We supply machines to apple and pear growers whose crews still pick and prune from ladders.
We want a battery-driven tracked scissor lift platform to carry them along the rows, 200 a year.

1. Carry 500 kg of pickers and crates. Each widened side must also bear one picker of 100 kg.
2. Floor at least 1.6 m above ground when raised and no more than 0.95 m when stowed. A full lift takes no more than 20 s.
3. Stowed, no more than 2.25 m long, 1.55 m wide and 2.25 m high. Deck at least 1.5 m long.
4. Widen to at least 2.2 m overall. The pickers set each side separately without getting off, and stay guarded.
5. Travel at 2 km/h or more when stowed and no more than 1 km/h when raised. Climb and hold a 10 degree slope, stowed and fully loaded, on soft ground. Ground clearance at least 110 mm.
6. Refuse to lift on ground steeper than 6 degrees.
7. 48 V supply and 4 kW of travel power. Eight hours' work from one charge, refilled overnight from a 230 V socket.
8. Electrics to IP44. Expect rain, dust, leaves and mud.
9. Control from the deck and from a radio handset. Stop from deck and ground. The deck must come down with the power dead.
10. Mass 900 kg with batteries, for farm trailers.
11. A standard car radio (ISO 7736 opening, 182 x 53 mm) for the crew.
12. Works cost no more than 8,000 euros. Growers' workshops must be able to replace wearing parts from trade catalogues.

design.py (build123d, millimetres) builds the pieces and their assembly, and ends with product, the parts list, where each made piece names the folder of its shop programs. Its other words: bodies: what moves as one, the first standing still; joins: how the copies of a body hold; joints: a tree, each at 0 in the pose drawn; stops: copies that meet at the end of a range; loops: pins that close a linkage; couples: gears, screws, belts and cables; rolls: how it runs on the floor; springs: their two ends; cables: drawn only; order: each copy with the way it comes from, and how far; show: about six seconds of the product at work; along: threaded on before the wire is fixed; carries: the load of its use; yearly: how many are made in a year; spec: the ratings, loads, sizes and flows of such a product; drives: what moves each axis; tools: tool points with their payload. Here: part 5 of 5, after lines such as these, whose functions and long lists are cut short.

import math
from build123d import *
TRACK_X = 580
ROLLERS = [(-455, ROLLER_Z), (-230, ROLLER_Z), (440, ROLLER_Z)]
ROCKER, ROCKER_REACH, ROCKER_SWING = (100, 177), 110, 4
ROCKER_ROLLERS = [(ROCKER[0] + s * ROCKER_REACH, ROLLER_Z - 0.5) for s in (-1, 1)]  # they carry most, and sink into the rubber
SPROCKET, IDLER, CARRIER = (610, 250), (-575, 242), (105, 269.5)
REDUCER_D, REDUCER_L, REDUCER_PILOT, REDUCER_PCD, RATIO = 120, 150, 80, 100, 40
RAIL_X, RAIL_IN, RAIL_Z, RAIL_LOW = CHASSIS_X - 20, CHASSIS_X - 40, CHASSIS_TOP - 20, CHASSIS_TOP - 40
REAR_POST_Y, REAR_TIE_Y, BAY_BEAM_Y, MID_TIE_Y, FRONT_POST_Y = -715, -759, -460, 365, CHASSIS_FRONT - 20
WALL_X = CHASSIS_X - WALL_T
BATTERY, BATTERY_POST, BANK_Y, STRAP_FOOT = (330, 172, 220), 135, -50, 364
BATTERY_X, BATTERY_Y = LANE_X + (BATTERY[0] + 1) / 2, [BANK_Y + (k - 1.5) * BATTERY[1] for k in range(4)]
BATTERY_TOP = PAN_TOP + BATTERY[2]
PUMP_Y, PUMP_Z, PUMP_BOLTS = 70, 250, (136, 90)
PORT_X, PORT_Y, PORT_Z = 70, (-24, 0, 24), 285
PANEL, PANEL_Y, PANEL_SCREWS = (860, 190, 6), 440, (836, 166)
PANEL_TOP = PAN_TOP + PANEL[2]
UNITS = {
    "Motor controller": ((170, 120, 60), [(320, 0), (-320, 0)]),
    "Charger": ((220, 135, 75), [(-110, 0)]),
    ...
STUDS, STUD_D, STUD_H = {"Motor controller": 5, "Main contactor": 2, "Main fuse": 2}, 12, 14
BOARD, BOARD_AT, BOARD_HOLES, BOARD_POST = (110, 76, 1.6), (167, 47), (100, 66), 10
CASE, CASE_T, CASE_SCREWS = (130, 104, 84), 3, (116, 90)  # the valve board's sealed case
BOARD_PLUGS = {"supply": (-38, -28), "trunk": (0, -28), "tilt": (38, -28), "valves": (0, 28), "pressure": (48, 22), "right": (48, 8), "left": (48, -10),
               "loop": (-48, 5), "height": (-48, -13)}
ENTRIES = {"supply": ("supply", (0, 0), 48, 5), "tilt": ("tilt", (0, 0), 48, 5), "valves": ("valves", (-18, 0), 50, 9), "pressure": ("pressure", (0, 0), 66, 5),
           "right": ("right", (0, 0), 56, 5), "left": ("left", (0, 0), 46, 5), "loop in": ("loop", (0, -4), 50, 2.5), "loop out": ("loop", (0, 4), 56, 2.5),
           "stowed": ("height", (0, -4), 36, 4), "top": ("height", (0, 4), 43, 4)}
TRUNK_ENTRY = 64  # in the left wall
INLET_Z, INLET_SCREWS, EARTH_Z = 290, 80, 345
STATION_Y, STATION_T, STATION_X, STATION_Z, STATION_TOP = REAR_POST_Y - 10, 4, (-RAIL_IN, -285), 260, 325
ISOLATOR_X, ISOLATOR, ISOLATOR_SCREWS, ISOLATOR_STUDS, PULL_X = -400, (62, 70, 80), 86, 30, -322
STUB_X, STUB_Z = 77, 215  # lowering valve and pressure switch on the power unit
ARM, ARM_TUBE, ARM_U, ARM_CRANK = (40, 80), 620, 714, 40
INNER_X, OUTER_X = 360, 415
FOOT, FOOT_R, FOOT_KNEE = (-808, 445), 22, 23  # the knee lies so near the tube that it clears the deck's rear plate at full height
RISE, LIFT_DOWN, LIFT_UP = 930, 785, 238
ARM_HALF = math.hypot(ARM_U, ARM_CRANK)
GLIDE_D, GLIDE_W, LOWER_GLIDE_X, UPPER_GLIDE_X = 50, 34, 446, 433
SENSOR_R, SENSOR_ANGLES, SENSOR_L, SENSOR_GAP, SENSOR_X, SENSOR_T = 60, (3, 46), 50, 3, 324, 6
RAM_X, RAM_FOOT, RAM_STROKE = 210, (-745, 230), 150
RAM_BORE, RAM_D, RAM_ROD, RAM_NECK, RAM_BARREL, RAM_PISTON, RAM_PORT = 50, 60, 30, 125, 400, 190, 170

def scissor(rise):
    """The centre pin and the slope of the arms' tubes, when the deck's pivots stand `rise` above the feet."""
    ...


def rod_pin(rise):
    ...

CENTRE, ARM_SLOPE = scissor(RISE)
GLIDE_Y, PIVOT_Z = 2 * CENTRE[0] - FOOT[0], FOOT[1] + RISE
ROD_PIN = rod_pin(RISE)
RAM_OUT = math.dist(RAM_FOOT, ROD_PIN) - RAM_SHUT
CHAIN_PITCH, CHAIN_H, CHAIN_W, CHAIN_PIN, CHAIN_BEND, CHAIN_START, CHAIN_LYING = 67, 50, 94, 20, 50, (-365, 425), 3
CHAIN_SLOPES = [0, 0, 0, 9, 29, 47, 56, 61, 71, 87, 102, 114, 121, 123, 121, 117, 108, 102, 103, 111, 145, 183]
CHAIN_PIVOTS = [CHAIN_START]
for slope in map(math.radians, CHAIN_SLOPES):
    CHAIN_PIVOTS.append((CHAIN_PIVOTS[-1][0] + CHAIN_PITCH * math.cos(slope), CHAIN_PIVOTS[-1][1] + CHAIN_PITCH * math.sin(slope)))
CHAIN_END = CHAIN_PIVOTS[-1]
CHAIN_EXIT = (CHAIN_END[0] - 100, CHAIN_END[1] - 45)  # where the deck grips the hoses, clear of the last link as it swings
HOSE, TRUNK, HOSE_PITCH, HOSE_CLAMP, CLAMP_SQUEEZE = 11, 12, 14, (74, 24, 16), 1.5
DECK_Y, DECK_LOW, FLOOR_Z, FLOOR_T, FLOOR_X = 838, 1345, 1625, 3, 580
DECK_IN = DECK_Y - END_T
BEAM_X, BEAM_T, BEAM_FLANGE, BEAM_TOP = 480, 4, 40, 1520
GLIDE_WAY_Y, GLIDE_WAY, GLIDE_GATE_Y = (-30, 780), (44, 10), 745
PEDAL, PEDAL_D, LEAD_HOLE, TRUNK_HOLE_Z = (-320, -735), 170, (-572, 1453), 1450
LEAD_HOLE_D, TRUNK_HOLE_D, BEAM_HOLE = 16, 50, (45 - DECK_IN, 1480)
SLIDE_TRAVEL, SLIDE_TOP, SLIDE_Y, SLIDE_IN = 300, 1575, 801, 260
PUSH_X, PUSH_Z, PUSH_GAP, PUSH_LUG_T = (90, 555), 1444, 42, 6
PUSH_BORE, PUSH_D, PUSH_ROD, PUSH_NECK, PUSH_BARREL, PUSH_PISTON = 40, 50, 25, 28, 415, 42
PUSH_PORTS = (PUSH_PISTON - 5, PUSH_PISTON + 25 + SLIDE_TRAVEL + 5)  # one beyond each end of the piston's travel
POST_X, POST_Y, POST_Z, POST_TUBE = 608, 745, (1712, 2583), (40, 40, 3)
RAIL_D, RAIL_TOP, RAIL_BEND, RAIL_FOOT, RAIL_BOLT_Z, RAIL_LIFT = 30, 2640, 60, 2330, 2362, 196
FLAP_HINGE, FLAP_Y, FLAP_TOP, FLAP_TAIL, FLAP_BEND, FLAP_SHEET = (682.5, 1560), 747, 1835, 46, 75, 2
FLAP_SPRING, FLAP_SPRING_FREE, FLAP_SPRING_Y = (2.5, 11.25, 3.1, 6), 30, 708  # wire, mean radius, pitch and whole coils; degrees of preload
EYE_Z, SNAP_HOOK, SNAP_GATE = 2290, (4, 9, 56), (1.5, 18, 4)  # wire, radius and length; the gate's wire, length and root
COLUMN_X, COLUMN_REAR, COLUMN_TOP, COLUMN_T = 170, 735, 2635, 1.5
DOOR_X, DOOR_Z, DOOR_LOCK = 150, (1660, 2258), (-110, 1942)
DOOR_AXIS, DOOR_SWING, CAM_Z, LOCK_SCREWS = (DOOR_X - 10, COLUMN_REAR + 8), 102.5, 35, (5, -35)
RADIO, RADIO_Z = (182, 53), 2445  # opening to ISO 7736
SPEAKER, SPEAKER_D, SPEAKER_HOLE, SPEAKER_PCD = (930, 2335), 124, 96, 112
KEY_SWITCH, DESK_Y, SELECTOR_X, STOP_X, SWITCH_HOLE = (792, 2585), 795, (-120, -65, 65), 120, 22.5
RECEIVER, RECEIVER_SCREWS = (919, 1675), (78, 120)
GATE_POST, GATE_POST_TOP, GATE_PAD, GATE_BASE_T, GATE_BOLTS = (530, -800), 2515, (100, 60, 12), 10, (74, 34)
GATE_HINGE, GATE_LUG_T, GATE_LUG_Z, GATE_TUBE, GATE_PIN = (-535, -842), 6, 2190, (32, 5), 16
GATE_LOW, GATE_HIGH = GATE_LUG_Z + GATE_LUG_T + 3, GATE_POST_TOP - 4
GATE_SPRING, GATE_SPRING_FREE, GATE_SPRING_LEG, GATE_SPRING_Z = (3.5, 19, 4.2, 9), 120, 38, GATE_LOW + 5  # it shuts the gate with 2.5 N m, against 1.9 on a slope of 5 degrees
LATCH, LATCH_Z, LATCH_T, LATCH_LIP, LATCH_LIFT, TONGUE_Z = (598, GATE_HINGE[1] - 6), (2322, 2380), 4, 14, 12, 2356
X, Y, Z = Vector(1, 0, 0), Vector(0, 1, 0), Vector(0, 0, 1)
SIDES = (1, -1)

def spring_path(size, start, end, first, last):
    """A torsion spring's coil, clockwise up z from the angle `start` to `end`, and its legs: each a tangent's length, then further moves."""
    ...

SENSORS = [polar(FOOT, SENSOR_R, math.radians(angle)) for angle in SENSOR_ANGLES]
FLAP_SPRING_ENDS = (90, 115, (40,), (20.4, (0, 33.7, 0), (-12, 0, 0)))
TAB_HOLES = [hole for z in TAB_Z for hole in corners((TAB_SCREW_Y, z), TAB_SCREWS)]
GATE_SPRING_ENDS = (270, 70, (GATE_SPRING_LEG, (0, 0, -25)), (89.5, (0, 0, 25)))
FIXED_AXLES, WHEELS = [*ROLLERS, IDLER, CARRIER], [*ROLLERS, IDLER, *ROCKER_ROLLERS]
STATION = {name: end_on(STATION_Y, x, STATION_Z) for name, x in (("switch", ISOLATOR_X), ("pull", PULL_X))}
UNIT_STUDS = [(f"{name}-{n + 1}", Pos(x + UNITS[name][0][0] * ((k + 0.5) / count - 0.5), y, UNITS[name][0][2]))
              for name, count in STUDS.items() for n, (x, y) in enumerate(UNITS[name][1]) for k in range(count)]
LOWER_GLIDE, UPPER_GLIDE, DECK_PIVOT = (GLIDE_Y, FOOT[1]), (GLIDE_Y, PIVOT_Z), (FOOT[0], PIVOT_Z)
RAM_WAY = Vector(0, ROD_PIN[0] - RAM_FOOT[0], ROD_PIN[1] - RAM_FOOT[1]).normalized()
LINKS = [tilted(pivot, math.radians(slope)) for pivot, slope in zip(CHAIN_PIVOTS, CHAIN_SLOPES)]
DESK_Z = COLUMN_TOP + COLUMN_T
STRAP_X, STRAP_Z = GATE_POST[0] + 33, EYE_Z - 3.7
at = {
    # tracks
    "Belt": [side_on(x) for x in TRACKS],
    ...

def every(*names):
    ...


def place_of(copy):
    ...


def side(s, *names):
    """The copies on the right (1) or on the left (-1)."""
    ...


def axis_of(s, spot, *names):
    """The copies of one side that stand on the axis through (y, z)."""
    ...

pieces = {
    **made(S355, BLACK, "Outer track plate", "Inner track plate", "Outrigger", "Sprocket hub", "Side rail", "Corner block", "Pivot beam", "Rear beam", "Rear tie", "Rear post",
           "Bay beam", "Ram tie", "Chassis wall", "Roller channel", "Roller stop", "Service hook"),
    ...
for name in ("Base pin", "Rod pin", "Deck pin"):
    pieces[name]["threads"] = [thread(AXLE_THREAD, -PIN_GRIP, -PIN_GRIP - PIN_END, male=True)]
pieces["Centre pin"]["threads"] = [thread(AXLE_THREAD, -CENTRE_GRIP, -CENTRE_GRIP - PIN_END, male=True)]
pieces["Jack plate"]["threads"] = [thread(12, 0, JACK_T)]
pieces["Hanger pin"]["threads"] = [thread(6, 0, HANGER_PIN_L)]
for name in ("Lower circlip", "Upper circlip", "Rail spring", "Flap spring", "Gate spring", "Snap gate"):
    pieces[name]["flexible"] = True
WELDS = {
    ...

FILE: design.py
    "Lane wall-2": ["Chain tray-1"], "Rest base-1": ["Rest-1"], "Rest base-2": ["Rest-2"], "Rest base-3": ["Rest-3"], "Rest base-4": ["Rest-4"],
    "Inner arm-1": ["Arm doubler-1", "Arm doubler-2", "Inner foot-1", "Inner foot-2", "Inner boss-1", "Inner low cross-1", "Inner top cross-1", "Ram bar-1"],
    "Inner arm-2": ["Arm doubler-3", "Arm doubler-4", "Inner foot-3", "Inner foot-4", "Inner boss-2", "Inner low cross-1", "Inner top cross-1", "Ram bar-1"], "Inner foot-1": ["Upper axle-1"],
    "Inner foot-3": ["Upper axle-2"], "Ram bar-1": every("Rod lug", "Arm doubler"),
    "Outer arm-1": ["Outer foot-1", "Outer foot-2", "Outer boss-1", "Outer cross-1", "Outer cross-2"],
    "Outer arm-2": ["Outer foot-3", "Outer foot-4", "Outer boss-2", "Outer cross-1", "Outer cross-2"], "Outer foot-2": ["Lower axle-1"],
    "Outer foot-4": ["Lower axle-2"], "Hose bracket-1": ["Deck floor-1"], "Chain hanger-1": ["Deck floor-1"], "Chain hanger-2": ["Deck floor-1"],
    "Rear plate-1": ["Side beam-1", "Side beam-2", "Deck lug-1", "Deck lug-2", "Deck lug-3", "Deck lug-4", "End tube-2", "Roller post-2", "Roller post-4"],
    "Front deck plate-1": ["Side beam-1", "Side beam-2", "End tube-1", "Roller post-1", "Roller post-3", "Grab hoop-1", "Wing guard-1", "Wing guard-2"],
    "Glide way-1": side(1, "Way rib"), "Glide way-2": side(-1, "Way rib"),
    "Side beam-1": ["Glide way-1", *side(1, "Way rib"), *every("Beam tie"), "Foot gusset-1", "Foot gusset-2", "Foot gusset-3", "Foot gusset-4"],
    "Side beam-2": ["Glide way-2", *side(-1, "Way rib"), *every("Beam tie"), "Foot gusset-5", "Foot gusset-6", "Foot gusset-7", "Foot gusset-8"], "Deck lug-2": ["Weld nut-1"], "Deck lug-4": ["Weld nut-2"],
    "Deck foot-1": ["Foot gusset-1", "Foot gusset-2"], "Deck foot-2": ["Foot gusset-3", "Foot gusset-4"], "Deck foot-3": ["Foot gusset-5", "Foot gusset-6"],
    "Deck foot-4": ["Foot gusset-7", "Foot gusset-8"], "End tube-1": ["Joist-1", "Joist-2", "Joist-3", "Joist-4", "Joist-5", "Joist-6", "Deck floor-1"],
    "End tube-2": ["Joist-1", "Joist-2", "Joist-3", "Joist-4", "Joist-5", "Joist-6", "Deck floor-1"], "Joist-1": ["Deck floor-1", "Push anchor-1", "Push anchor-2"],
    "Joist-2": ["Deck floor-1"], "Joist-3": ["Deck floor-1", *side(1, "Edge rib")], "Joist-4": ["Deck floor-1", "Push anchor-3", "Push anchor-4"], "Joist-5": ["Deck floor-1"],
    "Joist-6": ["Deck floor-1", *side(-1, "Edge rib")], "Deck floor-1": ["Gate pad-1", "Gate pad-2", *every("Edge rib")], "Step-1": ["Step tread-1"], "Push bracket-1": ["Slide beam-1"],
    "Push bracket-2": ["Slide beam-1"], "Push bracket-3": ["Slide beam-2"], "Push bracket-4": ["Slide beam-2"],
    "Slide beam-1": ["Slide rib-1", "Slide rib-2", "Slide rib-3", "Slide edge-1", "Slide runner-1", "Slide runner-2", "Slide floor-1", "Flap lug-1", "Flap lug-2", "Flap lug-3", "Flap lug-4", "Post socket-1", "Post socket-2"],
    "Slide beam-2": ["Slide rib-4", "Slide rib-5", "Slide rib-6", "Slide edge-2", "Slide runner-3", "Slide runner-4", "Slide floor-2", "Flap lug-5", "Flap lug-6", "Flap lug-7", "Flap lug-8", "Post socket-3", "Post socket-4"],
    "Slide back-1": ["Slide rib-1", "Slide rib-2", "Slide rib-3", "Slide runner-1", "Slide runner-2", "Slide floor-1"],
    "Slide back-2": ["Slide rib-4", "Slide rib-5", "Slide rib-6", "Slide runner-3", "Slide runner-4", "Slide floor-2"], "Slide rib-1": ["Slide floor-1"],
    "Slide rib-2": ["Slide floor-1"], "Slide rib-3": ["Slide floor-1"], "Slide rib-4": ["Slide floor-2"], "Slide rib-5": ["Slide floor-2"],
    "Slide rib-6": ["Slide floor-2"], "Flap lug-1": ["Flap stop-1"], "Flap lug-2": ["Flap stop-2"], "Flap lug-3": ["Flap stop-1"], "Flap lug-4": ["Flap stop-2"],
    "Flap lug-5": ["Flap stop-3"], "Flap lug-6": ["Flap stop-4"], "Flap lug-7": ["Flap stop-3"], "Flap lug-8": ["Flap stop-4"], "Post socket-1": ["Catch boss-1", "Flap ear-1"],
    "Post socket-2": ["Catch boss-2"], "Post socket-3": ["Catch boss-3"], "Post socket-4": ["Catch boss-4", "Flap ear-2"], "Top rail-1": ["Rail tab-1"], "Top rail-2": ["Rail tab-2"],
    "Rail post-1": ["Rail ledge-1", "Post nut plate-1", "Bar bracket-1", "Rail ear-1"], "Rail post-2": ["Rail ledge-2", "Post nut plate-2", "Post eye-1"],
    "Rail post-3": ["Rail ledge-3", "Post nut plate-3", "Bar bracket-2", "Rail ear-2"], "Rail post-4": ["Rail ledge-4", "Post nut plate-4", "Post eye-2"],
    "Flap frame-1": ["Flap rail-1", "Flap sheet-1"], "Flap frame-2": ["Flap rail-2", "Flap sheet-2"], "Flap rail-1": ["Flap sheet-1"], "Flap rail-2": ["Flap sheet-2"],
    "Grab hoop-1": ["Wing guard-1", "Wing guard-2", "Upper wing panel-1", "Upper wing panel-2", "Lower wing panel-1", "Lower wing panel-2", "Column tab-1", "Column tab-2", "Column tab-3", "Column tab-4"],
    "Wing guard-1": ["Upper wing panel-1", "Lower wing panel-1"], "Wing guard-2": ["Upper wing panel-2", "Lower wing panel-2"],
    "Column back-1": ["Right cheek-1", "Left cheek-1", "Door hinge-1", "Door hinge-2", "Door stop-1"], "Right cheek-1": ["Column nose-1"],
    "Left cheek-1": ["Column nose-1"], "Column cap-1": ["Cap ear-1", "Cap ear-2"], "Column door-1": ["Door eye-1", "Door eye-2"], "Gate base-1": ["Gate post-1"],
    "Gate base-2": ["Gate post-2"], "Gate post-1": ["Gate eye-1", "Latch box-1"], "Gate post-2": ["Gate eye-2", "Upper gate lug-1", "Lower gate lug-1"],
    "Gate tube-1": ["Gate stop-1", "Gate loop-1"], "Gate loop-1": ["Gate plate-1", "Gate tongue-1"], "Latch box-1": ["Latch cheek-1", "Latch rest-1"],
}
CHAIN = CHAIN_LYING * every("Chain foot") + every("Chain link", "Chain end link")
joins = [[a, b, "weld"] for a, others in WELDS.items() for b in others]
COVER_SEATS = [seat for n in (1, 2) for seat in (*every("Cover tie"), *2 * [f"Lane wall-{n}"])] + [f"{name}-{n}" for n in (1, 2) for name in 2 * ["Side rail"] + 2 * ["Lane wall"]]
joins += [[a, b, how] for how, inserts, seats in (
    ("press", every("Rest pad"), every("Rest")), ("press", every("Bar plug"), every("Front bar")), ("press", every("Post plug"), ["Gate post-1"]), ("press", every("Gate bush"), 2 * every("Gate tube")),
    ("press", every("Clinch nut"), 2 * len(TAB_HOLES) * every("Column back")), ("press", every("Terminal cap"), [battery for battery in every("Battery") for _ in SIDES]),
    ("press", every("Chain pin"), [link for link in CHAIN for _ in SIDES]),  # the pins clip into their links
    ("press", every("Slide bearing inner"), every("Roller stud", "Roller post")), ("press", every("Drive bearing outer"), every("Bearing housing")),
    ("press", every("Roller bearing outer"), every("Lower roller", "Upper roller")), ("linked", every("Snap hook"), every("Gate eye")), ("crimp", every("Snap gate"), every("Snap hook")),
    ("press", every("Stud boot"), [unit for unit, _ in UNIT_STUDS] + 2 * every("Battery switch")),
    ("crimp", every("Cover nut"), COVER_SEATS), ("crimp", every("Front plate nut"), [f"Front post-{n}" for n in (1, 3, 2) for _ in SIDES]),
    ("crimp", every("Chain nut", "Inlet nut", "Foot switch nut"), [*2 * every("Chain tray"), *2 * ["Rear post-1"], *2 * every("Deck floor")]),
    ("snap", every("Lower circlip", "Upper circlip"), every("Lower axle", "Upper axle")), ("snap", every("Radio"), every("Column back")),
    ("snap", every("Grommet", "Beam grommet", "Trunk grommet"), ["Rear plate-1", "Side beam-2", "Front deck plate-1"]), ("clamp", every("Saddle"), every("Front bar")),
    ("press", every("Lower hose clamp", "Upper hose clamp"), every("Chain foot", "Hose bracket")),  # their retaining lips are left off
) for a, b in zip(inserts, seats)]

INNER_FRAME = ["Inner arm", "Arm doubler", "Inner foot", "Inner boss", "Inner low cross", "Inner top cross", "Ram bar", "Rod lug", "Upper axle", "Inner foot bush", "Inner centre bush"]
OUTER_FRAME = ["Outer arm", "Outer foot", "Outer boss", "Outer cross", "Lower axle", "Outer foot bush", "Outer centre bush"]
SLIDE = ["Push rod", "Push bolt", "Push nut", "Push bracket", "Slide beam", "Slide back", "Slide rib", "Slide edge", "Slide runner", "Slide floor", "Flap lug", "Flap stop", "Post socket",
         "Rail post", "Rail ledge", "Post nut plate", "Post bolt", "Bar bracket", "Front bar", "Bar plug", "Saddle", "Saddle bolt", "Saddle nut", "Post eye", "Catch boss", "Flap buffer",
         "Flap sleeve", "Flap washer", "Flap spring", "Flap bolt", "Flap nut", "Rail ear", "Flap ear", "Rail index bolt", "Flap index bolt"]
RAIL = ["Top rail", "Rail tab", "Rail pin", "Rail friction washer", "Rail spring", "Rail washer", "Rail bolt", "Rail nut"]
DOOR = ["Column door", "Door eye", "Door lock", "Door clamp", "Door lock screw"]
FLAP = ["Flap frame", "Flap rail", "Flap sheet"]
GATE = ["Gate tube", "Gate bush", "Gate stop", "Gate loop", "Gate plate", "Gate tongue"]
ABOVE = list(at)[list(at).index("Hanger pin"):]
DECK = [name for name in ABOVE if name not in SLIDE + RAIL + FLAP + GATE + DOOR + ["Slide bearing outer", "Spring bolt pin", "Rail index pin", "Flap index pin", "Door cam"]]

bodies = {"chassis": [], "inner frame": every(*INNER_FRAME, "Upper circlip", "Rod pin", "Rod nut"),
          "outer frame": every(*OUTER_FRAME, "Lower circlip"),
          "deck": every(*DECK), "gate": every(*GATE), "gate bolt": every("Spring bolt pin"), "door": every(*DOOR), "door lock": every("Door cam")}
joints, stops, loops, couples, drives, springs = [], [], [], [], [], []


def joint(name, kind, parent, origin, axis, span=None, body=None, **more):
    joints.append({"name": name, "type": kind, "on": parent, "moves": body or name, "at": list(origin), "axis": list(axis), **({"range": span} if span else {}), **more})


def pin_loop(first, second, spot, x=0, **more):
    loops.append({"between": [first, second], "at": [x, *spot], "axis": list(X), **more})


def sprung(copy, fixed, moving, size, ends):
    """A torsion spring, from the tip of its first leg to the tip of its second."""
    first, last = (list((place_of(copy) * Pos(leg[-1])).position) for leg in spring_path(size, *ends)[1])
    springs.append({"copy": copy, "from": [fixed, first], "to": [moving, last]})


SWING = [math.degrees(scissor(RISE + lift)[1] - ARM_SLOPE) for lift in (-LIFT_DOWN, LIFT_UP)]
RAM_SWING = [math.degrees(math.atan2(z - RAM_FOOT[1], y - RAM_FOOT[0]) - math.atan2(RAM_WAY.Z, RAM_WAY.Y)) for y, z in (rod_pin(RISE - LIFT_DOWN), rod_pin(RISE + LIFT_UP))]
joint("scissor foot", "hinge", "chassis", (0, *FOOT), X, SWING, "inner frame")
joint("scissor centre", "hinge", "inner frame", (0, *CENTRE), -X, [2 * a for a in SWING], "outer frame")
joint("deck pivot", "hinge", "outer frame", (0, *DECK_PIVOT), X, SWING, "deck")
joint("gate", "hinge", "deck", (*GATE_HINGE, GATE_LOW), -Z, (0, 90), after={"gate bolt": LATCH_LIFT})
sprung("Gate spring-1", "deck", "gate", GATE_SPRING, GATE_SPRING_ENDS)
joint("gate bolt", "slide", "deck", (*LATCH, LATCH_Z[1]), Z, (0, LATCH_LIFT), holds_by=every("Spring bolt", "Spring bolt pin"))
joint("door", "hinge", "deck", (*DOOR_AXIS, DOOR_Z[0]), Z, (0, DOOR_SWING), holds_by="hand", after={"door lock": 90})
joint("door lock", "hinge", "door", place_of("Door cam-1").position, Y, (0, 90), holds_by=every("Door clamp", "Door cam"))  # the handle turns with the cam
stops += [{"joint": "gate", "at": 0, "between": ["Gate tongue-1", "Latch box-1"]}, {"joint": "gate", "at": 90, "between": ["Gate stop-1", "Gate post-2"]},
          {"joint": "door", "at": 0, "between": ["Column door-1", "Door stop-1"]}]

for s, hand, n in ((1, "right", 1), (-1, "left", 2)):
    # the track: 6.6 N m at 2,900 rpm through 40:1 gives 248 N m at 72 rpm, and 2.6 km/h
    x, drive, rocker = s * TRACK_X, f"{hand} track", f"{hand} rocker"
    bodies[drive] = side(s, "Sprocket", "Sprocket hub", "Hub screw", "Drive shaft", "Key", "Drive bearing inner", "Shaft washer", "Shaft nut", "Reducer output")
    bodies[f"{hand} rotor"] = side(s, "Motor rotor", "Reducer input", "Brake disc")
    bodies[rocker] = side(s, "Rocker plate", "Rocker boss", "Rocker bush", "Rocker spacer", "Rocker axle", "Rocker nut")
    bodies[rocker] += [c for spot in ROCKER_ROLLERS for c in axis_of(s, spot, "Wheel bearing inner", "Bearing spacer")]
    joint(drive, "hinge", "chassis", (x, *SPROCKET), -X)
    joint(f"{hand} rotor", "hinge", "chassis", (s * WALL_X, *SPROCKET), -X)
    joint(rocker, "hinge", "chassis", (x, *ROCKER), X, (-ROCKER_SWING, ROCKER_SWING), holds_by="load")
    couples.append({"follows": f"{hand} rotor", "drive": drive, "ratio": RATIO, "between": side(s, "Reducer input", "Reducer output"), "unit": True})
    drives.append({"joint": drive, "by": side(s, "Motor", "Motor rotor"), "rated": 248, "peak": 500, "speed": 432, "brake": True})
    joins += [[bush, f"Rocker boss-{n}", "press"] for bush in side(s, "Rocker bush")]
    for k, spot in enumerate([*WHEELS, CARRIER]):
        name = f"{hand} wheel {k + 1}"
        wheel, *rings = bodies[name] = axis_of(s, spot, "Track wheel", "Carrier wheel", "Wheel bearing outer")
        joins += [[ring, wheel, "press"] for ring in rings]
        joins += [[spacer, ring, "press"] for spacer, ring in zip(axis_of(s, spot, "Wheel spacer", "Rocker spacer"), axis_of(s, spot, "Wheel bearing inner"))]
        joint(name, "hinge", rocker if spot in ROCKER_ROLLERS else "chassis", (x, *spot), -X)
        couples.append({"follows": name, "drive": drive, "between": [wheel, f"Sprocket-{n}"], "belt": f"Belt-{n}"})

    # the lift: full load asks 28 kN of each cylinder, 29 with the drag of bushes and needle rollers; 50 bore gives 31 kN at the working 16 MPa and 35 kN at the relief valve; 15 s a stroke.
    # Both share one valve and follow the frame. The brake is the check valve
    lift = "lift" if s > 0 else "left lift"
    bodies[f"{hand} barrel"], bodies[f"{hand} rod"] = side(s, "Lift barrel"), side(s, "Lift rod")
    joint(f"{hand} barrel", "hinge", "chassis", (s * RAM_X, *RAM_FOOT), X, RAM_SWING)
    joint(lift, "slide", f"{hand} barrel", (s * RAM_X, *ROD_PIN), RAM_WAY, (-RAM_OUT, RAM_STROKE - RAM_OUT), f"{hand} rod")
    pin_loop(f"{hand} rod", "inner frame", ROD_PIN, s * RAM_X)
    drives.append({"joint": lift, "by": side(s, "Lift barrel", "Lift rod"), "rated": 31400, "peak": 35300, "speed": 10, "brake": True})
    for level, frame, track, spot, inner_x in (("Lower", "outer frame", "chassis", LOWER_GLIDE, LOWER_GLIDE_X), ("Upper", "inner frame", "deck", UPPER_GLIDE, UPPER_GLIDE_X)):
        name = f"{hand} {level.lower()} roller"
        bodies[name] = axis_of(s, spot, f"{level} roller", "Roller bearing outer")
        bodies[frame] += axis_of(s, spot, "Roller bearing inner", "Roller washer")
        joint(name, "hinge", frame, (s * (inner_x + GLIDE_W / 2), *spot), X)
        pin_loop(track, name, spot, s * (inner_x + GLIDE_W / 2), type="slot", along=list(Y))
    # for service the deck is run to the top and the hook is swung over the lower axle, where it bears 3 kN; it has to be swung back before the deck can come down
    hook = f"{hand} service hook"
    bodies[hook] = side(s, "Service hook")
    joint(hook, "hinge", "chassis", place_of(*bodies[hook]).position, -X, (0, 180), holds_by="hand", after={"lift": RAM_STROKE - RAM_OUT})
    stops += [{"joint": hook, "at": angle, "between": [*bodies[hook], f"{name}-{n}"]} for angle, name in ((0, "Side cover"), (180, "Lower axle"))]
    bodies[f"{hand} centre pin"] = side(s, "Centre pin", "Centre nut")  # it floats in the bushes of both arms; its nut is drawn up against its shoulder
    joint(f"{hand} centre pin", "hinge", "outer frame", (s * OUTER_X, *CENTRE), X)
    for frame in ("Inner", "Outer"):
        foot = min(side(s, f"{frame} foot"), key=lambda c: place_of(c).position.Y)
        joins += [[bush, foot, "press"] for bush in side(s, f"{frame} foot bush")] + [[bush, f"{frame} boss-{n}", "press"] for bush in side(s, f"{frame} centre bush")]

    # the side slide, with its flap and its rail; each side bears one picker. At 2 MPa the cylinder pulls 1.5 kN and pushes 2.5 kN.
    # Two springs take 3.4 N m off the flap's 14 and keep it against its buffers; its index bolt locks it there.
    # Curved washers press the rail's friction washers with 115 N, at which they hold four times its 29 N, so that it can't drop on a hand
    slide, flap, rail = f"{hand} slide", f"{hand} flap", f"{hand} rail"
    bodies[slide], bodies[flap], bodies[rail] = side(s, *SLIDE), side(s, *FLAP), side(s, *RAIL)
    joint(rail, "turn-slide", slide, (s * POST_X, 0, RAIL_BOLT_Z), Z, {"slide": (0, RAIL_LIFT), "turn": (0, 90)}, about=list(s * Y), after={f"{rail} bolt": LATCH_LIFT, f"{rail}.slide": RAIL_LIFT},
          holds_by=[side(s, "Rail friction washer")[0], side(s, "Rail post")[0]])
    stops.append({"joint": f"{rail}.turn", "at": 90, "between": [f"Top rail-{n}", side(s, "Rail ledge")[0]]})
    joint(slide, "slide", "deck", (s * PUSH_X[1], 0, PUSH_Z), s * X, (0, SLIDE_TRAVEL))
    joint(flap, "hinge", slide, (s * FLAP_HINGE[0], 0, FLAP_HINGE[1]), s * Y, (0, 90), holds_by="hand", after={f"{flap} bolt": LATCH_LIFT})
    for spring in side(s, "Flap spring"):
        sprung(spring, slide, flap, FLAP_SPRING, FLAP_SPRING_ENDS)
    for name, locked in (("Rail", rail), ("Flap", flap)):
        body, pin = side(s, f"{name} index bolt", f"{name} index pin")
        bodies[f"{locked} bolt"] = [pin]
        joint(f"{locked} bolt", "slide", slide, place_of(pin).position, Y, (0, LATCH_LIFT), holds_by=[body, pin])
    drives.append({"joint": slide, "by": side(s, "Push barrel", "Push rod"), "rated": 1500, "peak": 2500, "speed": 30, "brake": True})  # the brake is the shut valve
    stops += [{"joint": flap, "at": angle, "between": [f"{a}-{n}", side(s, b)[0]]} for angle, a, b in ((0, "Flap sheet", "Flap buffer"), (90, "Flap frame", "Flap stop"))]

for k, ring in enumerate(every("Slide bearing outer")):
    bodies[f"slide roller {k + 1}"] = [ring]
    joint(f"slide roller {k + 1}", "hinge", "deck", place_of(ring).position, Y)

for k in range(CHAIN_LYING, len(CHAIN)):
    bend = CHAIN_SLOPES[k] - CHAIN_SLOPES[k - 1]
    bodies[f"link {k + 1}"] = [CHAIN[k], *every("Chain pin")[2 * k:2 * k + 2]]
    joint(f"link {k + 1}", "hinge", f"link {k}" if k > CHAIN_LYING else "chassis", (0, *CHAIN_PIVOTS[k]), X, (-CHAIN_BEND - bend, CHAIN_BEND - bend), limp=True)
pin_loop(f"link {len(CHAIN)}", "deck", CHAIN_END)


# ---- Order of assembly

def put(what, way=None, travel=60):
    """One step. `what` is a piece's name, a group's or a list of copies."""
    copies = what if isinstance(what, list) else [what] if what[0] == "@" else every(what)
    return [{"put": copies, **({} if way is None else {"from": list(way), "travel": travel})}]


def sideways(name, travel=60, way=1):
    """A step for each side: from outside, or from the middle."""
    return [step for s in SIDES for step in put(side(s, name), s * way * X, travel)]


def brought(copies, *moves):
    """One step by several straight moves, from the place outward."""
    return [{"put": copies, "path": [list(move) for move in moves]}]


def fit(*what, travel=60, way=1, then=None):
    """Screws, nuts, pins and bushes, one kind after the other, each along its own axis; `then` is the way out of a tight place."""
    steps = []
    for kind in what:
        ways = {}
        for copy in kind if isinstance(kind, list) else every(kind):
            ways.setdefault(tuple(round(way * v, 4) + 0 for v in place_of(copy).z_axis.direction), []).append(copy)
        for direction, copies in ways.items():
            steps += put(copies, direction, travel) if then is None else brought(copies, travel * Vector(direction), 250 * then)
    return steps


def group(name, *steps):
    return [{"group": name, "steps": [step for some in steps for step in some]}]


def wheel_set(s, name, spot):
    outer, inner = zip(axis_of(s, spot, "Wheel bearing outer"), axis_of(s, spot, "Wheel bearing inner"))
    return group(name, put(axis_of(s, spot, "Track wheel", "Carrier wheel")), put(list(outer), s * X), put(axis_of(s, spot, "Bearing spacer"), -s * X, 70), put(list(inner), -s * X),
                 fit(axis_of(s, spot, "Wheel spacer", "Rocker spacer"), travel=30))


def track_unit(s, hand):
    out = s * X

    def its(name):
        return side(s, name)

    def wheels(spots, way, axle="Wheel axle", nut="Axle nut"):
        steps = []
        for spot in spots:
            name = f"{hand} wheel {[*WHEELS, CARRIER].index(spot) + 1}"
            steps += wheel_set(s, name, spot) + put("@" + name, way, 180) + fit(axis_of(s, spot, axle), travel=150) + fit(axis_of(s, spot, nut), travel=40)
        return steps

    cheeks, arms = its("Fork cheek"), its("Rocker plate")
    return group(
        f"{hand} track", put(its("Outer track plate")), put(its("Outrigger"), Z), put(its("Inner track plate"), -Z), put(its("Outrigger flange"), -out),
        put(its("Tension bed"), Z), put(its("Stem guide"), Z), put(its("Jack plate"), Z), wheels(ROLLERS, -Z), wheels([CARRIER], Z),
        group(f"{hand} rocker", put(its("Rocker boss")), put(arms[:1], -out), put(arms[1:], out), fit(its("Rocker bush")), wheels(ROCKER_ROLLERS, -Z, "Rocker axle", "Rocker nut")),
        put(f"@{hand} rocker", -Z, 200), group(f"{hand} rocker pin", put(its("Rocker pin")), fit(its("Pin flag"))), put(f"@{hand} rocker pin", out, 130), fit(its("Flag screw")),
        group(f"{hand} fork", put(its("Fork yoke")), put(its("Fork stem"), Y), put(cheeks[:1], -out), put(cheeks[1:], out), wheels([IDLER], -Y)), put(f"@{hand} fork", -Y, 330),
        group(f"{hand} jack", put(its("Jack screw")), put(its("Jack nut"), -Y, 120)), put(f"@{hand} jack", Y, 70))


def sprocket_set(s, hand):
    """With the track frame bolted tight, the shaft goes into the reducer, and the housing is bolted where the shaft has placed it."""
    out = s * X

    def its(*names):
        return side(s, *names)

    steps = group(f"{hand} sprocket", put(its("Sprocket hub")), fit(its("Sprocket"))) + put(f"@{hand} sprocket", Y, 180)
    steps += group(f"{hand} shaft", put(its("Drive shaft")), fit(its("Key"))) + put(f"@{hand} shaft", out, 240) + fit(its("Hub screw"))
    steps += group(f"{hand} housing", put(its("Bearing housing")), put(its("Drive bearing outer", "Drive bearing inner"), -out)) + put(f"@{hand} housing", out)
    steps += fit(its("Housing washer"), its("Housing bolt"), its("Shaft washer"), its("Shaft nut"))
    return steps + fit(its("Housing nut")[:2], travel=17, then=Z) + fit(its("Housing nut")[2:], travel=17, then=-Z)


def travel_drive(s, hand):
    inward = -s * X
    return (group(f"{hand} drive", put(side(s, "Reducer", "Reducer output", "Reducer input")), put(side(s, "Motor", "Motor rotor"), inward), fit(side(s, "Motor screw")),
                  put(side(s, "Brake", "Brake disc"), inward), fit(side(s, "Brake screw"), travel=80))
            + brought([f"@{hand} drive"], 45 * inward, 300 * Z) + fit(side(s, "Reducer bolt")))


def side_slide(s, hand):
    out = s * X

    def its(name):
        return side(s, name)

    def ends(name, way=1):
        return [step for e in SIDES for step in put([c for c in its(name) if e * place_of(c).position.Y > 0], way * e * Y)]

    steps = group(f"{hand} slide", put(its("Slide beam")), put(its("Slide rib"), Z), put(its("Slide back"), -out), ends("Slide runner"), put(its("Slide floor"), Z),
                  put(its("Slide edge"), out), put(its("Flap lug"), out), put(its("Flap stop"), Z), put(its("Post socket"), Z), fit(its("Catch boss")), put(its("Flap ear"), out),
                  put(its("Push bracket"), -Z))
    steps += put(side(s, "Push barrel", "Push rod"), out, 520) + put(f"@{hand} slide", out, 700) + fit(its("Anchor bolt"), its("Anchor nut"), travel=75, then=-Z)
    steps += fit(its("Push bolt"), its("Push nut"), travel=80)
    for post, ledge, plate, extra in zip(its("Rail post"), its("Rail ledge"), its("Post nut plate"), (put(its("Bar bracket") + its("Rail ear"), out), put(its("Post eye"), -Y))):
        steps += group(post, put([post]), put([ledge], out), put([plate], -Z, 120), extra) + put("@" + post, Z, 120)
    steps += fit(its("Post bolt")) + group(f"{hand} rail", put(its("Top rail")), put(its("Rail tab"), out)) + put(f"@{hand} rail", Z, 280)
    steps += fit(its("Rail pin"), its("Rail friction washer"), its("Rail spring"), its("Rail washer"), its("Rail bolt"), its("Rail nut"), its("Flap buffer"))
    steps += group(f"{hand} bar", put(its("Front bar")), fit(its("Bar plug"))) + put(f"@{hand} bar", -out) + put(its("Saddle"), -out)
    steps += fit(its("Saddle bolt"), travel=26, then=-out) + fit(its("Saddle nut"))
    steps += group(f"{hand} flap", put(its("Flap frame")), put(its("Flap rail"), out), put(its("Flap sheet"), -out), fit(its("Flap sleeve"), its("Flap washer")), ends("Flap spring", -1))
    steps += put(f"@{hand} flap", out, 80) + fit(its("Flap bolt"), travel=100) + fit(its("Flap nut"), travel=30, then=out)
    return steps + [step for name in ("Rail", "Flap") for step in put(side(s, f"{name} index bolt", f"{name} index pin"), Y, 40)]


def arm_frame(frame, slope, crosses):
    """A scissor frame in its jig: the right arm, what lies between the arms, the left arm, then feet, bosses, axles and bushes."""
    along = Vector(0, math.cos(slope), math.sin(slope))
    arms, feet = every(f"{frame} arm"), every(f"{frame} foot")
    right, left = (group(arm, put([arm]), *[put([doubler], s * X) for doubler, s in zip(side(hand, "Arm doubler"), SIDES)]) + put("@" + arm, way) if frame == "Inner" else put([arm], way)
                   for arm, hand, way in zip(arms, SIDES, (None, -X)))
    return group(f"{frame.lower()} frame", right, crosses, left, put(feet[::2], along), put(feet[1::2], -along), sideways(f"{frame} boss"),
                 fit("Upper axle" if frame == "Inner" else "Lower axle", f"{frame} foot bush", f"{frame} centre bush"))


def glide_rollers():
    steps = []
    for roller, *rings in zip(every("Lower roller", "Upper roller"), every("Roller bearing outer"), every("Roller bearing inner")):
        out = place_of(roller).z_axis.direction
        steps += group(roller, put([roller]), put(rings, -out)) + put("@" + roller, out)
    return steps + fit("Roller washer", "Lower circlip", "Upper circlip")


def chain_links(first, last):
    links = [{"put": [link], "in_place": "threaded"} for link in CHAIN[first:last]]  # each is sprung onto the one before, round the hoses
    return links + fit(every("Chain pin")[2 * first:2 * last], travel=25, then=Vector(0, -0.1, 0.3))


HANDS = ((1, "right"), (-1, "left"))
order = [
    # chassis weldment
    *put(["Chassis wall-1"]), *put(every("Bay beam", "Bearer"), -X), *put(["Chassis wall-2"], -X), *put("Rear post", -Y), *put("Front post", Y), *put("Rear tie", -Z),
    *put("Ram tie", -Z), *put("Floor pan", Z, 260), *put("Lane wall", Z), *brought(every("Chain tray"), -180 * Y, 100 * Z), *put("Side rail", Z), *put("Corner block", Z),
    *put("Station plate", Z, 160), *put(every("Pivot beam", "Cover tie"), Z, 100), *put("Ram bracket", -Y),
    *put("Rear beam", -Y), *put(every("Foot lug", "Sensor bracket", "Roller stop"), Z), *sideways("Roller channel"), *sideways("Rest base"), *put("Rest", Z), *fit("Earth stud", "Rest pad"),
    *fit("Cover nut", "Front plate nut", "Chain nut", "Inlet nut", travel=30),
    # electrical panel, drives and tracks
    *group("panel", put("Electrical panel"), put(every(*UNITS), Z), fit("Unit screw"), fit("Board case", "Board pillar", "Valve board", "Board screw", "Case lid", "Case screw", travel=100)),
    *brought(["@panel"], 30 * Z, 60 * Y, 260 * Z), *fit(every("Pan bolt")[4:]),
    *[step for s, hand in HANDS for step in travel_drive(s, hand) + track_unit(s, hand) + put(f"@{hand} track", s * X, 110)],
    *fit("Outrigger bolt", travel=25), *[step for s, hand in HANDS for step in sprocket_set(s, hand)],
    {"put": every("Belt"), "in_place": "wound"},  # an endless belt is levered on with the idler slack
    # power unit, batteries and covers
    *put("Power unit", Z, 300), *fit(every("Pan bolt")[:4]), *put(every("Battery")[::2], Z, 280), *put(every("Battery")[1::2], Z, 280), *put("Battery strap", Z, 280),
    *fit("Strap bolt", "Pan nut", "Terminal cap"), *fit("Charge inlet", "Inlet screw", "Earth nut", travel=30),
    *fit("Battery switch", "Battery switch screw", "Lowering pull", travel=110), *fit("Lowering pull nut", "Stud boot", travel=40),
    *group("chain foot", put("Chain foot"), fit(every("Chain pin")[:2 * CHAIN_LYING])), *put("@chain foot", Z), *fit("Chain screw"), *put("Lower hose clamp", -Y), *chain_links(CHAIN_LYING, CHAIN_LYING + 2),
    *put("Front plate", Y), *put(every("Front cover", "Side cover"), Z, 20), *fit("Front plate bolt", "Cover screw"),
    *put("Service hook", Z), *fit("Hook screw", travel=30), *put("Height switch", -X), *fit("Height switch nut"),
    # scissor
    *group("scissor", arm_frame("Outer", math.pi - ARM_SLOPE, put("Outer cross", -X)), put("@outer frame"),
           arm_frame("Inner", ARM_SLOPE, put(every("Inner low cross", "Inner top cross", "Ram bar"), -X) + put("Rod lug", -X, 700)),
           put("@inner frame", Vector(0, math.cos(ARM_SLOPE), math.sin(ARM_SLOPE)), 900), fit("Centre pin", travel=150),
           fit("Centre nut"), glide_rollers()),
    *brought(["@scissor"], 400 * Y, 200 * Z), *[step for s in SIDES for step in brought(side(s, "Lift barrel", "Lift rod"), Vector(0, 110, -13), 450 * RAM_WAY)],
    *fit("Base pin", "Rod pin", travel=100), *fit("Base nut", "Rod nut", travel=40), *chain_links(CHAIN_LYING + 2, len(CHAIN)), *fit("Hanger pin", travel=30),
    # deck
    *group("deck", put("Rear plate"), put("Side beam", Y), put(every("Glide way", "Beam tie"), Y, 1400), sideways("Way rib", way=-1), put("Front deck plate", Y), put("End tube", Z), put("Joist", Z), sideways("Edge rib"), put("Deck floor", Z), put("Deck lug", Y),
           put("Weld nut", Y), put("Foot gusset", -Z, 100), put("Deck foot", -Z), put(every("Push anchor", "Chain hanger", "Hose bracket"), -Z), put("Gate pad", Z), fit("Roller post"), put("Grab hoop", Y), put("Wing guard", Y),
           put(every("Upper wing panel", "Lower wing panel"), Y), put("Column tab", -Y), fit("Guard screw", "Roller stud", "Dome nut"),
           [step for e in SIDES for k in range(e < 0, 8, 2) for step in put([f"Slide bearing outer-{k + 1}", f"Slide bearing inner-{k + 1}"], -e * Y)],
           fit("Grommet", "Beam grommet", "Trunk grommet", "Foot switch nut", "Upper hose clamp")),
    *brought(["@deck"], (GLIDE_Y - GLIDE_GATE_Y) * Y, 300 * Z), *fit("Deck pin", travel=100, then=Vector(0, -0.1, -1)),
    *fit("Hanger screw", travel=20, then=-Z),
    *[step for s, hand in HANDS for step in side_slide(s, hand)],
    # column
    *group("column", put("Column back"), fit("Clinch nut"), put("Door stop", Y), put("Column door", -Y), put(every("Door hinge", "Door eye")[::2], Y), put(every("Door hinge", "Door eye")[1::2], Y),
           put(every("Right cheek", "Left cheek"), Y), put("Column nose", Y), brought(every("Receiver"), -100 * X, -60 * Y, -600 * Z),
           fit("Door lock"), brought(every("Door clamp", "Door cam"), 110 * Y, -800 * Z), fit("Door lock screw", travel=40, then=-3.2 * Z), fit("Receiver screw", "Radio", travel=140), fit("Radio cover", "Radio cover screw")),
    *put("@column", Y, 160), *put("Column shim", -Y, 80), *fit("Column screw", "Speaker", "Speaker screw", "Key switch", "Key switch nut"),
    *group("desk", put("Column lid"), fit("Joystick", "Stop button", "Selector", "Desk nut")), *put("@desk", Z), *fit("Lid screw"),
    *group("cap", put("Column cap"), sideways("Cap ear")), *put("@cap", Z), *fit("Cap screw"),
    # gate, step and foot switch
    *group("latch post", put(["Gate base-1"]), put(["Gate post-1"], Z), put(["Gate eye-1"], X), put("Latch box", X), put("Latch rest", -Y), put("Latch cheek", X), fit("Post plug")), *put("@latch post", -Y),
    *group("hinge post", put(["Gate base-2"]), put(["Gate post-2"], Z), put(["Gate eye-2"], -X), put(every("Upper gate lug", "Lower gate lug"), -Y)), *put("@hinge post", -Y),
    *fit("Gate post bolt"),
    *[{"put": [hook, gate], "turn": {"at": [0, GATE_POST[1], STRAP_Z - SNAP_HOOK[1]], "axis": list(-X), "angle": 90}, "path": [list(10 * Y), list(-40 * Z)]}
      for hook, gate in zip(every("Snap hook"), every("Snap gate"))],
    *group("gate", put("Gate tube"), put("Gate stop", Z), put("Gate loop", X), put("Gate plate", -Y), put("Gate tongue", X), put("Gate spring", -Z, 100), fit("Gate bush")),
    *put("@gate", -Y, 80),
    *fit("Gate pin", travel=350), *fit("Gate washer", "Gate screw"), *brought(every("Spring bolt nut"), -80 * Y), *put(every("Spring bolt", "Spring bolt pin"), Z),
    *group("step", put("Step"), put("Step tread", -Z)), *put("@step", -Y), *fit("Step bolt", "Foot switch", "Foot switch screw"),
    *fit("Step nut", travel=20, then=Vector(0, 0, -0.6)),
]

# ---- Cables and hoses

def run(body, radius, *points):
    """Straight runs through the points, with a bend of this radius at each corner."""
    points = [Vector(p) for p in points]
    ways = [(b - a).normalized() for a, b in zip(points, points[1:])]
    way_points = [(points[0], ways[0])]
    for corner, before, after in zip(points[1:], ways, ways[1:]):
        lead = radius * math.tan(math.radians(before.get_angle(after)) / 2)
        way_points += [(corner - before * lead, before), (corner + after * lead, after)]
    return [[body, list(p), list(way)] for p, way in [*way_points, (points[-1], ways[-1])]]


def curve(body, *way_points):
    return [[body, list(p), list(Vector(way).normalized())] for p, way in way_points]


def through_chain(x):
    return [[f"link {k + 1}" if k >= CHAIN_LYING else "chassis", list((link * Pos(CHAIN_PITCH / 2, 0, x)).position), list(link.x_axis.direction)] for k, link in enumerate(LINKS)]


def cable(d, *parts, finish="black rubber"):
    return {"d": d, "finish": finish, "through": [point for part in parts for point in part]}


def lead(d, *points, body="chassis", finish="black rubber"):
    return cable(d, run(body, 3.2 * d, *points), finish=finish)


def on_unit(name, dx=0, dy=0, dz=0, copy=0):
    """A point on the lid of a unit of the electrical panel."""
    (_, _, height), spots = UNITS[name]
    return Vector(spots[copy][0] + dx, PANEL_Y + spots[copy][1] + dy, PANEL_TOP + height + dz)


def stud(name, k, count=2, copy=0):
    return on_unit(name, UNITS[name][0][0] * ((k + 0.5) / count - 0.5), 0, STUD_H, copy)


def over(d, start, end, z, *by, finish="black rubber"):
    """A lead that rises from one terminal to the height z, passes the places (x, y), and comes down on the other."""
    return lead(d, start, *[(x, y, z) for x, y in ((start.X, start.Y), *by, (end.X, end.Y))], end, finish=finish)


PLUS, HEAVY, PHASE, LIGHT, SIDE_LANE = "red rubber", 10, 7, 5, 458
POST_LEVEL, INNER_POST, OUTER_POST = BATTERY_TOP + 6, BATTERY_X - BATTERY_POST, BATTERY_X + BATTERY_POST
PLUGS = {name: Vector(BOARD_AT[0] + x, PANEL_Y + BOARD_AT[1] + y, PANEL_TOP + CASE_T + BOARD_POST + BOARD[2]) for name, (x, y) in BOARD_PLUGS.items()}
PUMP_SWITCH = Vector(0, PUMP_Y + 220, PUMP_Z + 75)
BOX_X, BOX_Y, BOX_TOP, BOX_LOW = COLUMN_X - COLUMN_T - 25, RECEIVER[0], RECEIVER[1] + RECEIVER_SCREWS[1] + 12, RECEIVER[1] - RECEIVER_SCREWS[1] - 12


def chain_tail(x, end):
    """From a terminal in the lane, under the tray and round into the chain's foot."""
    return run("chassis", 38, *end, (x, CHAIN_START[0] - 160, 347), (x, CHAIN_START[0] - 160, CHAIN_START[1]), (x, CHAIN_START[0] - 100, CHAIN_START[1]))


def from_board(name, y, *points, finish="black rubber"):
    """A lead that rises from its plug, leaves the case by the rear wall, runs back as far as y, and goes on through the points."""
    plug, shift, height, d = ENTRIES[name]
    start, z = PLUGS[plug] + Vector(shift), PANEL_TOP + height
    return lead(d, start, (start.X, start.Y, z), (start.X, y, z), *points, finish=finish)


def from_port(s, k, z):
    """Up from an elbow of the power unit to the height z."""
    return [(s * PORT_X, PUMP_Y + PORT_Y[k], level) for level in (PORT_Z, z)]


def to_box(start, lane):
    """From the underside of a switch in the column down to the control box."""
    x, y = BOX_X + 8 * (lane % 3 - 1), BOX_Y + 16 * (lane // 3 - 1)
    return lead(LIGHT, *start, (x - 70, y - 70, 2080 - 12 * lane), (x, y, BOX_TOP + 90), (x, y, BOX_TOP), body="deck")


# Supply rails
# - Mains, 16 A inlet: three cores to the charger; an earth wire of its own goes to the stud on the chassis.
# - 48 V, 200 Ah: two strings of four batteries, 25 mm2 to the fuse block (160 A). The charger (850 W, 15 A) lands on its 20 A fuse and on minus.
# - Stop loop, 48 V, 3 A fuse: valve board, trunk, the right key switch and the stop button in series, back to the main contactor's coil, minus.
#   Its two cores lie at opposite ends of the trunk's plug. The stop button's second contact cuts the control box's 12 V, so either stops the machine.
# - 48 V switched: battery switch at the ground station, main contactor, 25 mm2 to each motor controller (42 A, 100 A peak) and to the power unit's own contactor (45 A).
#   Each controller feeds its motor by three phases of 10 mm2, reads its Hall sensors and lifts its brake (0.5 A) by one 8-core lead.
# - 12 V, 10 A: converter, on the switched rail; it feeds the valve board with its tilt and height switches, and by the trunk the control box, radio and switches of the column.
#   With the loop or the battery switch open the drives are dead, the brakes fall in and the valves shut. The ground station's pull then lets the deck down.
# - The valve board drives six valve coils (1.5 A each, three at a time) and the pump's contactor. Its relays, which a broken wire drops, allow:
#   stowed, full speed; raised and level, a quarter of it (0.65 km/h); raised and tilted, only lowering and drawing the slides in.
#   The tilt switch, the top switch and the overload switch each bar lifting.
# - The trunk (14 cores) carries the control box's valve and throttle signals, 12 V and the loop. The left key gives control to the column or to the handset, which the picker carries.
#   The joystick's trigger enables all motion from the column. The foot switch creeps the machine along the row for a picker at the rear, while it is held down.
# Oil: one hose to the foot of each lift cylinder, which its load returns; two to each slide's cylinder. Hoses, straps and the pull's cable stand among the cables
cables = []
for n, s in enumerate(SIDES):
    b_plus, b_minus, *phases = (stud("Motor controller", k if s > 0 else 4 - k, 5, n) for k in range(5))
    for x, k in ((OUTER_POST, 0), (INNER_POST, 1), (OUTER_POST, 2)):
        cables.append(lead(HEAVY, (s * x, BATTERY_Y[k] + 6, POST_LEVEL), (s * x, BATTERY_Y[k + 1] - 6, POST_LEVEL)))
    fuse_in = stud("Main fuse", 0)
    cables += [
        lead(HEAVY, (s * INNER_POST, BATTERY_Y[3] + 6, POST_LEVEL), (s * INNER_POST, 322, POST_LEVEL), (s * INNER_POST, 322, 320), (s * 85, fuse_in.Y, 300), (fuse_in.X, fuse_in.Y, 300), fuse_in, finish=PLUS)
        if s < 0 else lead(HEAVY, (INNER_POST, BATTERY_Y[3] + 6, POST_LEVEL), (INNER_POST, 322, POST_LEVEL), (INNER_POST, 322, 320), (fuse_in.X, fuse_in.Y, 320), fuse_in, finish=PLUS),
        lead(HEAVY, (s * (INNER_POST + 6), BATTERY_Y[0], POST_LEVEL), (s * 205, BATTERY_Y[0], POST_LEVEL), (s * 205, 322, POST_LEVEL), (s * 205, 322, 305), (b_minus.X, b_minus.Y, 305), b_minus),
        over(HEAVY, stud("Main contactor", 1), b_plus, 322 + 12 * n, finish=PLUS),
        *[lead(PHASE, p, (p.X, p.Y, 345 + 9 * k), (s * (164 + 16 * k), 560, 345 + 9 * k), (s * (164 + 16 * k), SPROCKET[0] - 6, 345 + 9 * k), (s * (164 + 16 * k), SPROCKET[0] + 6, 331)) for k, p in enumerate(phases)],
        lead(LIGHT, on_unit("Motor controller", -s * 60, 60, -25, n), (s * 260, 528, 209), (s * 225, 528, 320), (s * 180, 540, 320), (s * 180, SPROCKET[0] - 28, 320)),
        lead(LIGHT, (s * 150, SPROCKET[0], 320), (s * 95, SPROCKET[0], 330), (s * 95, SPROCKET[0], SPROCKET[1] + 55)),
        # hose to the lift cylinder
        cable(HOSE, run("chassis", 35, *from_port(s, 0, 322), (s * PORT_X, -120, 322), (s * 86, -250, 310), (s * 86, -415, 290)),
              curve(f"{'right' if s > 0 else 'left'} barrel", ((place := at["Lift barrel"][n] * Pos(0, -RAM_D / 2 - 5, RAM_PORT)).position, place.y_axis.direction))),
    ]
    # hoses to the slide's cylinder
    for k, port in enumerate(PUSH_PORTS):
        x, port_x, level = s * HOSE_PITCH * (k + 1), s * (PUSH_X[0] + port), 372 - 25 * k
        cables.append(cable(HOSE, chain_tail(x, [*from_port(s, 2 - k, level), (s * PORT_X, -100 - 40 * k, level), (x, -200 - 40 * k, level), *[(x, -310, 347)] * (k == 0)]), through_chain(x),
                            run("deck", 35, (x, *CHAIN_EXIT), (x, CHAIN_EXIT[0] - 85 + 30 * k, CHAIN_EXIT[1]), (port_x, CHAIN_EXIT[0] - 85 + 30 * k, PUSH_Z),
                                (port_x, -PUSH_D / 2 - 5, PUSH_Z))))
    # loudspeaker, key switch and elastic safety strap
    cables += [
        lead(LIGHT, (s * 40, COLUMN_REAR + 120, RADIO_Z), (s * 40, SPEAKER[0], RADIO_Z), (s * 40, *SPEAKER), (s * (COLUMN_X - 45), *SPEAKER), body="deck"),
        to_box([(s * (COLUMN_X - 35), *KEY_SWITCH), (s * 100, *KEY_SWITCH), (s * 110, 880, 2500), (s * 80, 885, 2250)], n),
        cable(10, curve("deck", ((s * STRAP_X, GATE_POST[1], STRAP_Z - SNAP_HOOK[2]), -Z), ((s * STRAP_X, GATE_POST[1], EYE_Z - 130), -Z)),
              curve("right slide" if s > 0 else "left slide", ((s * POST_X, -POST_Y - 33, EYE_Z - 130), Z), ((s * POST_X, -POST_Y - 33, EYE_Z - 12), Z)), finish="black fabric"),
    ]
fuse_out, contactor_in = stud("Main fuse", 1), stud("Main contactor", 0)
switch_in, switch_out = ((place * Pos(Z=STUD_H)).position for place in at["Stud boot"][-2:])
for k, (name, (y, z)) in enumerate(zip(("stowed", "top"), SENSORS)):
    level, x, tail = PANEL_TOP + ENTRIES[name][2], 265 - 7 * k, INNER_X - ARM[0] / 2 - SENSOR_GAP - SENSOR_L
    cables.append(from_board(name, 312, (SIDE_LANE, 312, level), (SIDE_LANE, -450, level), (x, -715, 300), (x, -715, FOOT[1]), (x, y, z), (tail, y, z)))
cables += [
    lead(HEAVY, fuse_out, (fuse_out.X, fuse_out.Y, 292), (-60, 335, 292), (-SIDE_LANE, 335, 292), (-SIDE_LANE, -450, 292), (ISOLATOR_X, -560, switch_in.Z), switch_in, finish=PLUS),
    lead(HEAVY, switch_out, (ISOLATOR_X, -560, switch_out.Z), (-SIDE_LANE, -450, 278), (-SIDE_LANE, 318, 278), (-100, 318, 278), (contactor_in.X, contactor_in.Y, 335), contactor_in, finish=PLUS),
    lead(6, (STATION["pull"] * Pos(Z=-35)).position, (PULL_X, -520, STATION_Z), (7 - STUB_X, -470, STUB_Z), (7 - STUB_X, PUMP_Y - 12, STUB_Z)),
    over(HEAVY, stud("Motor controller", 1, 5, 0), stud("Motor controller", 3, 5, 1), 360),
    lead(HEAVY, stud("Main contactor", 1), (60, 395, PUMP_SWITCH.Z), (12, 325, PUMP_SWITCH.Z), PUMP_SWITCH + 12 * X, finish=PLUS),
    lead(HEAVY, stud("Motor controller", 3, 5, 1), (-286, 440, 290), (-12, 385, 290), (-12, 335, PUMP_SWITCH.Z), PUMP_SWITCH - 12 * X),
    lead(4, (RAIL_IN + 1, REAR_POST_Y - 32, INLET_Z + 22), (415, REAR_POST_Y - 32, INLET_Z + 22), (415, REAR_POST_Y, EARTH_Z), (RAIL_IN - 12, REAR_POST_Y, EARTH_Z), finish="green rubber"),
    lead(9, (RAIL_X - 25, REAR_POST_Y - 44, INLET_Z), (400, REAR_POST_Y - 44, INLET_Z), (400, -600, INLET_Z), (SIDE_LANE, -450, 340), (SIDE_LANE, 330, 340), (380, 337, 190), (-110, 337, 190), on_unit("Charger", 0, -67.5, -59)),
    lead(LIGHT, on_unit("Charger", 110, 28, -12), (17, 468, 237), (17, 502, 237), on_unit("Main fuse", -35, 12), finish=PLUS),
    over(LIGHT, on_unit("Charger", -100, 7.5), stud("Motor controller", 3, 5, 1), 280),
    over(LIGHT, stud("Main contactor", 1), on_unit("Converter", -25), 300, finish=PLUS),
    from_board("loop in", 426, (90, 426, 224), on_unit("Main fuse", 0, -12, 15), on_unit("Main fuse", 0, -12), finish=PLUS),
    over(2.5, on_unit("Main contactor", 0, -16), stud("Motor controller", 1, 5, 0), 300),
    over(LIGHT, stud("Motor controller", 1, 5, 0), on_unit("Converter", 30), 280),
    from_board("supply", on_unit("Converter").Y, on_unit("Converter", -1)),
    from_board("tilt", on_unit("Tilt switch").Y, on_unit("Tilt switch", 5)),
    from_board("loop out", 411, on_unit("Main contactor", 30, 16, -24)),
    from_board("right", 415, on_unit("Motor controller", -85, -25, -4)),
    from_board("left", 356, (100, 356, 270), (-260, 356, 270), on_unit("Motor controller", 60, -40, 36, 1), on_unit("Motor controller", 60, -40, 0, 1)),
    from_board("pressure", 325, (STUB_X - 7, 325, 240), (STUB_X - 7, 200, STUB_Z), (STUB_X - 7, PUMP_Y + 12, STUB_Z)),
    from_board("valves", 372, (80, 330, 300), (80, 240, 350), (70, PUMP_Y + 70, 350), (45, PUMP_Y + 51, PUMP_Z + 64)),
    cable(TRUNK, chain_tail(0, [PLUGS["trunk"], *[(x, PLUGS["trunk"].Y, PANEL_TOP + TRUNK_ENTRY) for x in (PLUGS["trunk"].X, 62)], (62, PLUGS["trunk"].Y, 365),
                                (-42, 250, 365), (-42, -30, 365), (0, -100, 365), (0, -180, 347)]), through_chain(0),
          run("deck", 38, (0, *CHAIN_EXIT), (0, CHAIN_EXIT[0] - 115, CHAIN_EXIT[1]), (0, CHAIN_EXIT[0] - 115, 1550), (190, -300, 1550), (190, 600, 1550), (0, 720, TRUNK_HOLE_Z), (0, 900, TRUNK_HOLE_Z),
              (BOX_X, BOX_Y, TRUNK_HOLE_Z), (BOX_X, BOX_Y, BOX_LOW))),
    *[to_box([(x, DESK_Y, DESK_Z - 35), (x, DESK_Y, 2540), (0.6 * x, 900, 2510), (0.5 * x, 905, 2250)], 2 + k) for k, x in enumerate((0, STOP_X, *SELECTOR_X))],
    to_box([(0, COLUMN_REAR + 120, RADIO_Z - 12), (0, 882, RADIO_Z - 12), (0, 882, 2250)], 7),
    # the foot switch's lead loops over the rear plate, and hangs under the deck on its way forward
    cable(10, curve("deck", ((PEDAL[0] - 14, PEDAL[1] - 80, FLOOR_Z + 14), (-0.2, -1, 0)), ((-390, -888, 1570), (-0.6, -0.3, -0.8)), ((-490, -908, 1486), (-1, 0, -0.6)),
                    ((LEAD_HOLE[0], -DECK_Y - 4, LEAD_HOLE[1]), Y), ((LEAD_HOLE[0], -DECK_IN + 4, LEAD_HOLE[1]), Y), ((-BEAM_X - 10, *BEAM_HOLE), X),
                    ((10 - BEAM_X, *BEAM_HOLE), X), ((-360, -700, 1470), (0.5, 1, -0.4)), ((-300, -600, 1330), (0, 0.5, -1)), ((-290, -400, 1215), Y), ((-215, -110, 1250), (0.3, 1, 0.5)),
                    ((-150, 60, 1385), (0, 1, 0.5)), ((-130, 400, 1470), Y), ((-14, 800, TRUNK_HOLE_Z), Y), ((-14, 870, TRUNK_HOLE_Z), Y), ((BOX_X, BOX_Y + 25, BOX_LOW), Z))),
]

PAYLOAD = 4900  # N

product = {
    "name": "Tracked scissor lift platform",
    "yearly": 200,
    "pieces": pieces,
    "bodies": bodies,
    "joins": joins,
    "joints": joints,
    "stops": stops,
    "loops": loops,
    "couples": couples,
    "drives": drives,
    "springs": springs,
    "rolls": {"along": list(Y), "wheels": [["right track", "Sprocket-1"], ["left track", "Sprocket-2"]]},  # the sprockets drive the belts, and these run on the floor
    "tools": [{"on": "Deck floor-1", "at": [0, 0, FLOOR_Z], "payload_kg": 500}],
    "carries": [{"on": ["Deck floor-1"], "newtons": PAYLOAD}],
    "cables": cables,
    "order": order,
    "show": [
        {"move": {"lift": -RAM_OUT}, "seconds": 0.9},
        {"move": {"gate bolt": LATCH_LIFT}, "seconds": 0.1},
        {"move": {"gate": 90}, "seconds": 0.4},
        {"move": {"gate": 0}, "seconds": 0.4},
        {"move": {"gate bolt": 0}, "seconds": 0.1},
        {"move": {"roll": 600}, "seconds": 1},
        {"move": {"lift": RAM_STROKE - RAM_OUT}, "seconds": 1.3},
        {"move": {"right slide": SLIDE_TRAVEL, "left slide": SLIDE_TRAVEL}, "seconds": 0.8},
        {"move": {f"{hand} {name} bolt": LATCH_LIFT for _, hand in HANDS for name in ("rail", "flap")}, "seconds": 0.1},
        {"move": {"right rail.slide": RAIL_LIFT, "left rail.slide": RAIL_LIFT}, "seconds": 0.4},
        {"move": {"right rail.turn": 90, "left rail.turn": 90, "right flap": 90, "left flap": 90}, "seconds": 0.8},
        {"move": {"right rail bolt": 0, "left rail bolt": 0}, "seconds": 0.1},
    ],
    "spec": {"grams": 900000, "volts": 48, "watts": 4000, "ip": 44,  # every electric unit and the valve board have a case of their own, and the studs have boots; the bays round them drain below and at the rear
             "work": [{"drive": "lift", "by": "fluid", "out": "scissor foot", "travel": SWING[1] - SWING[0], "newtons": PAYLOAD * 2 * ARM_HALF, "rated": 62800}]},
}
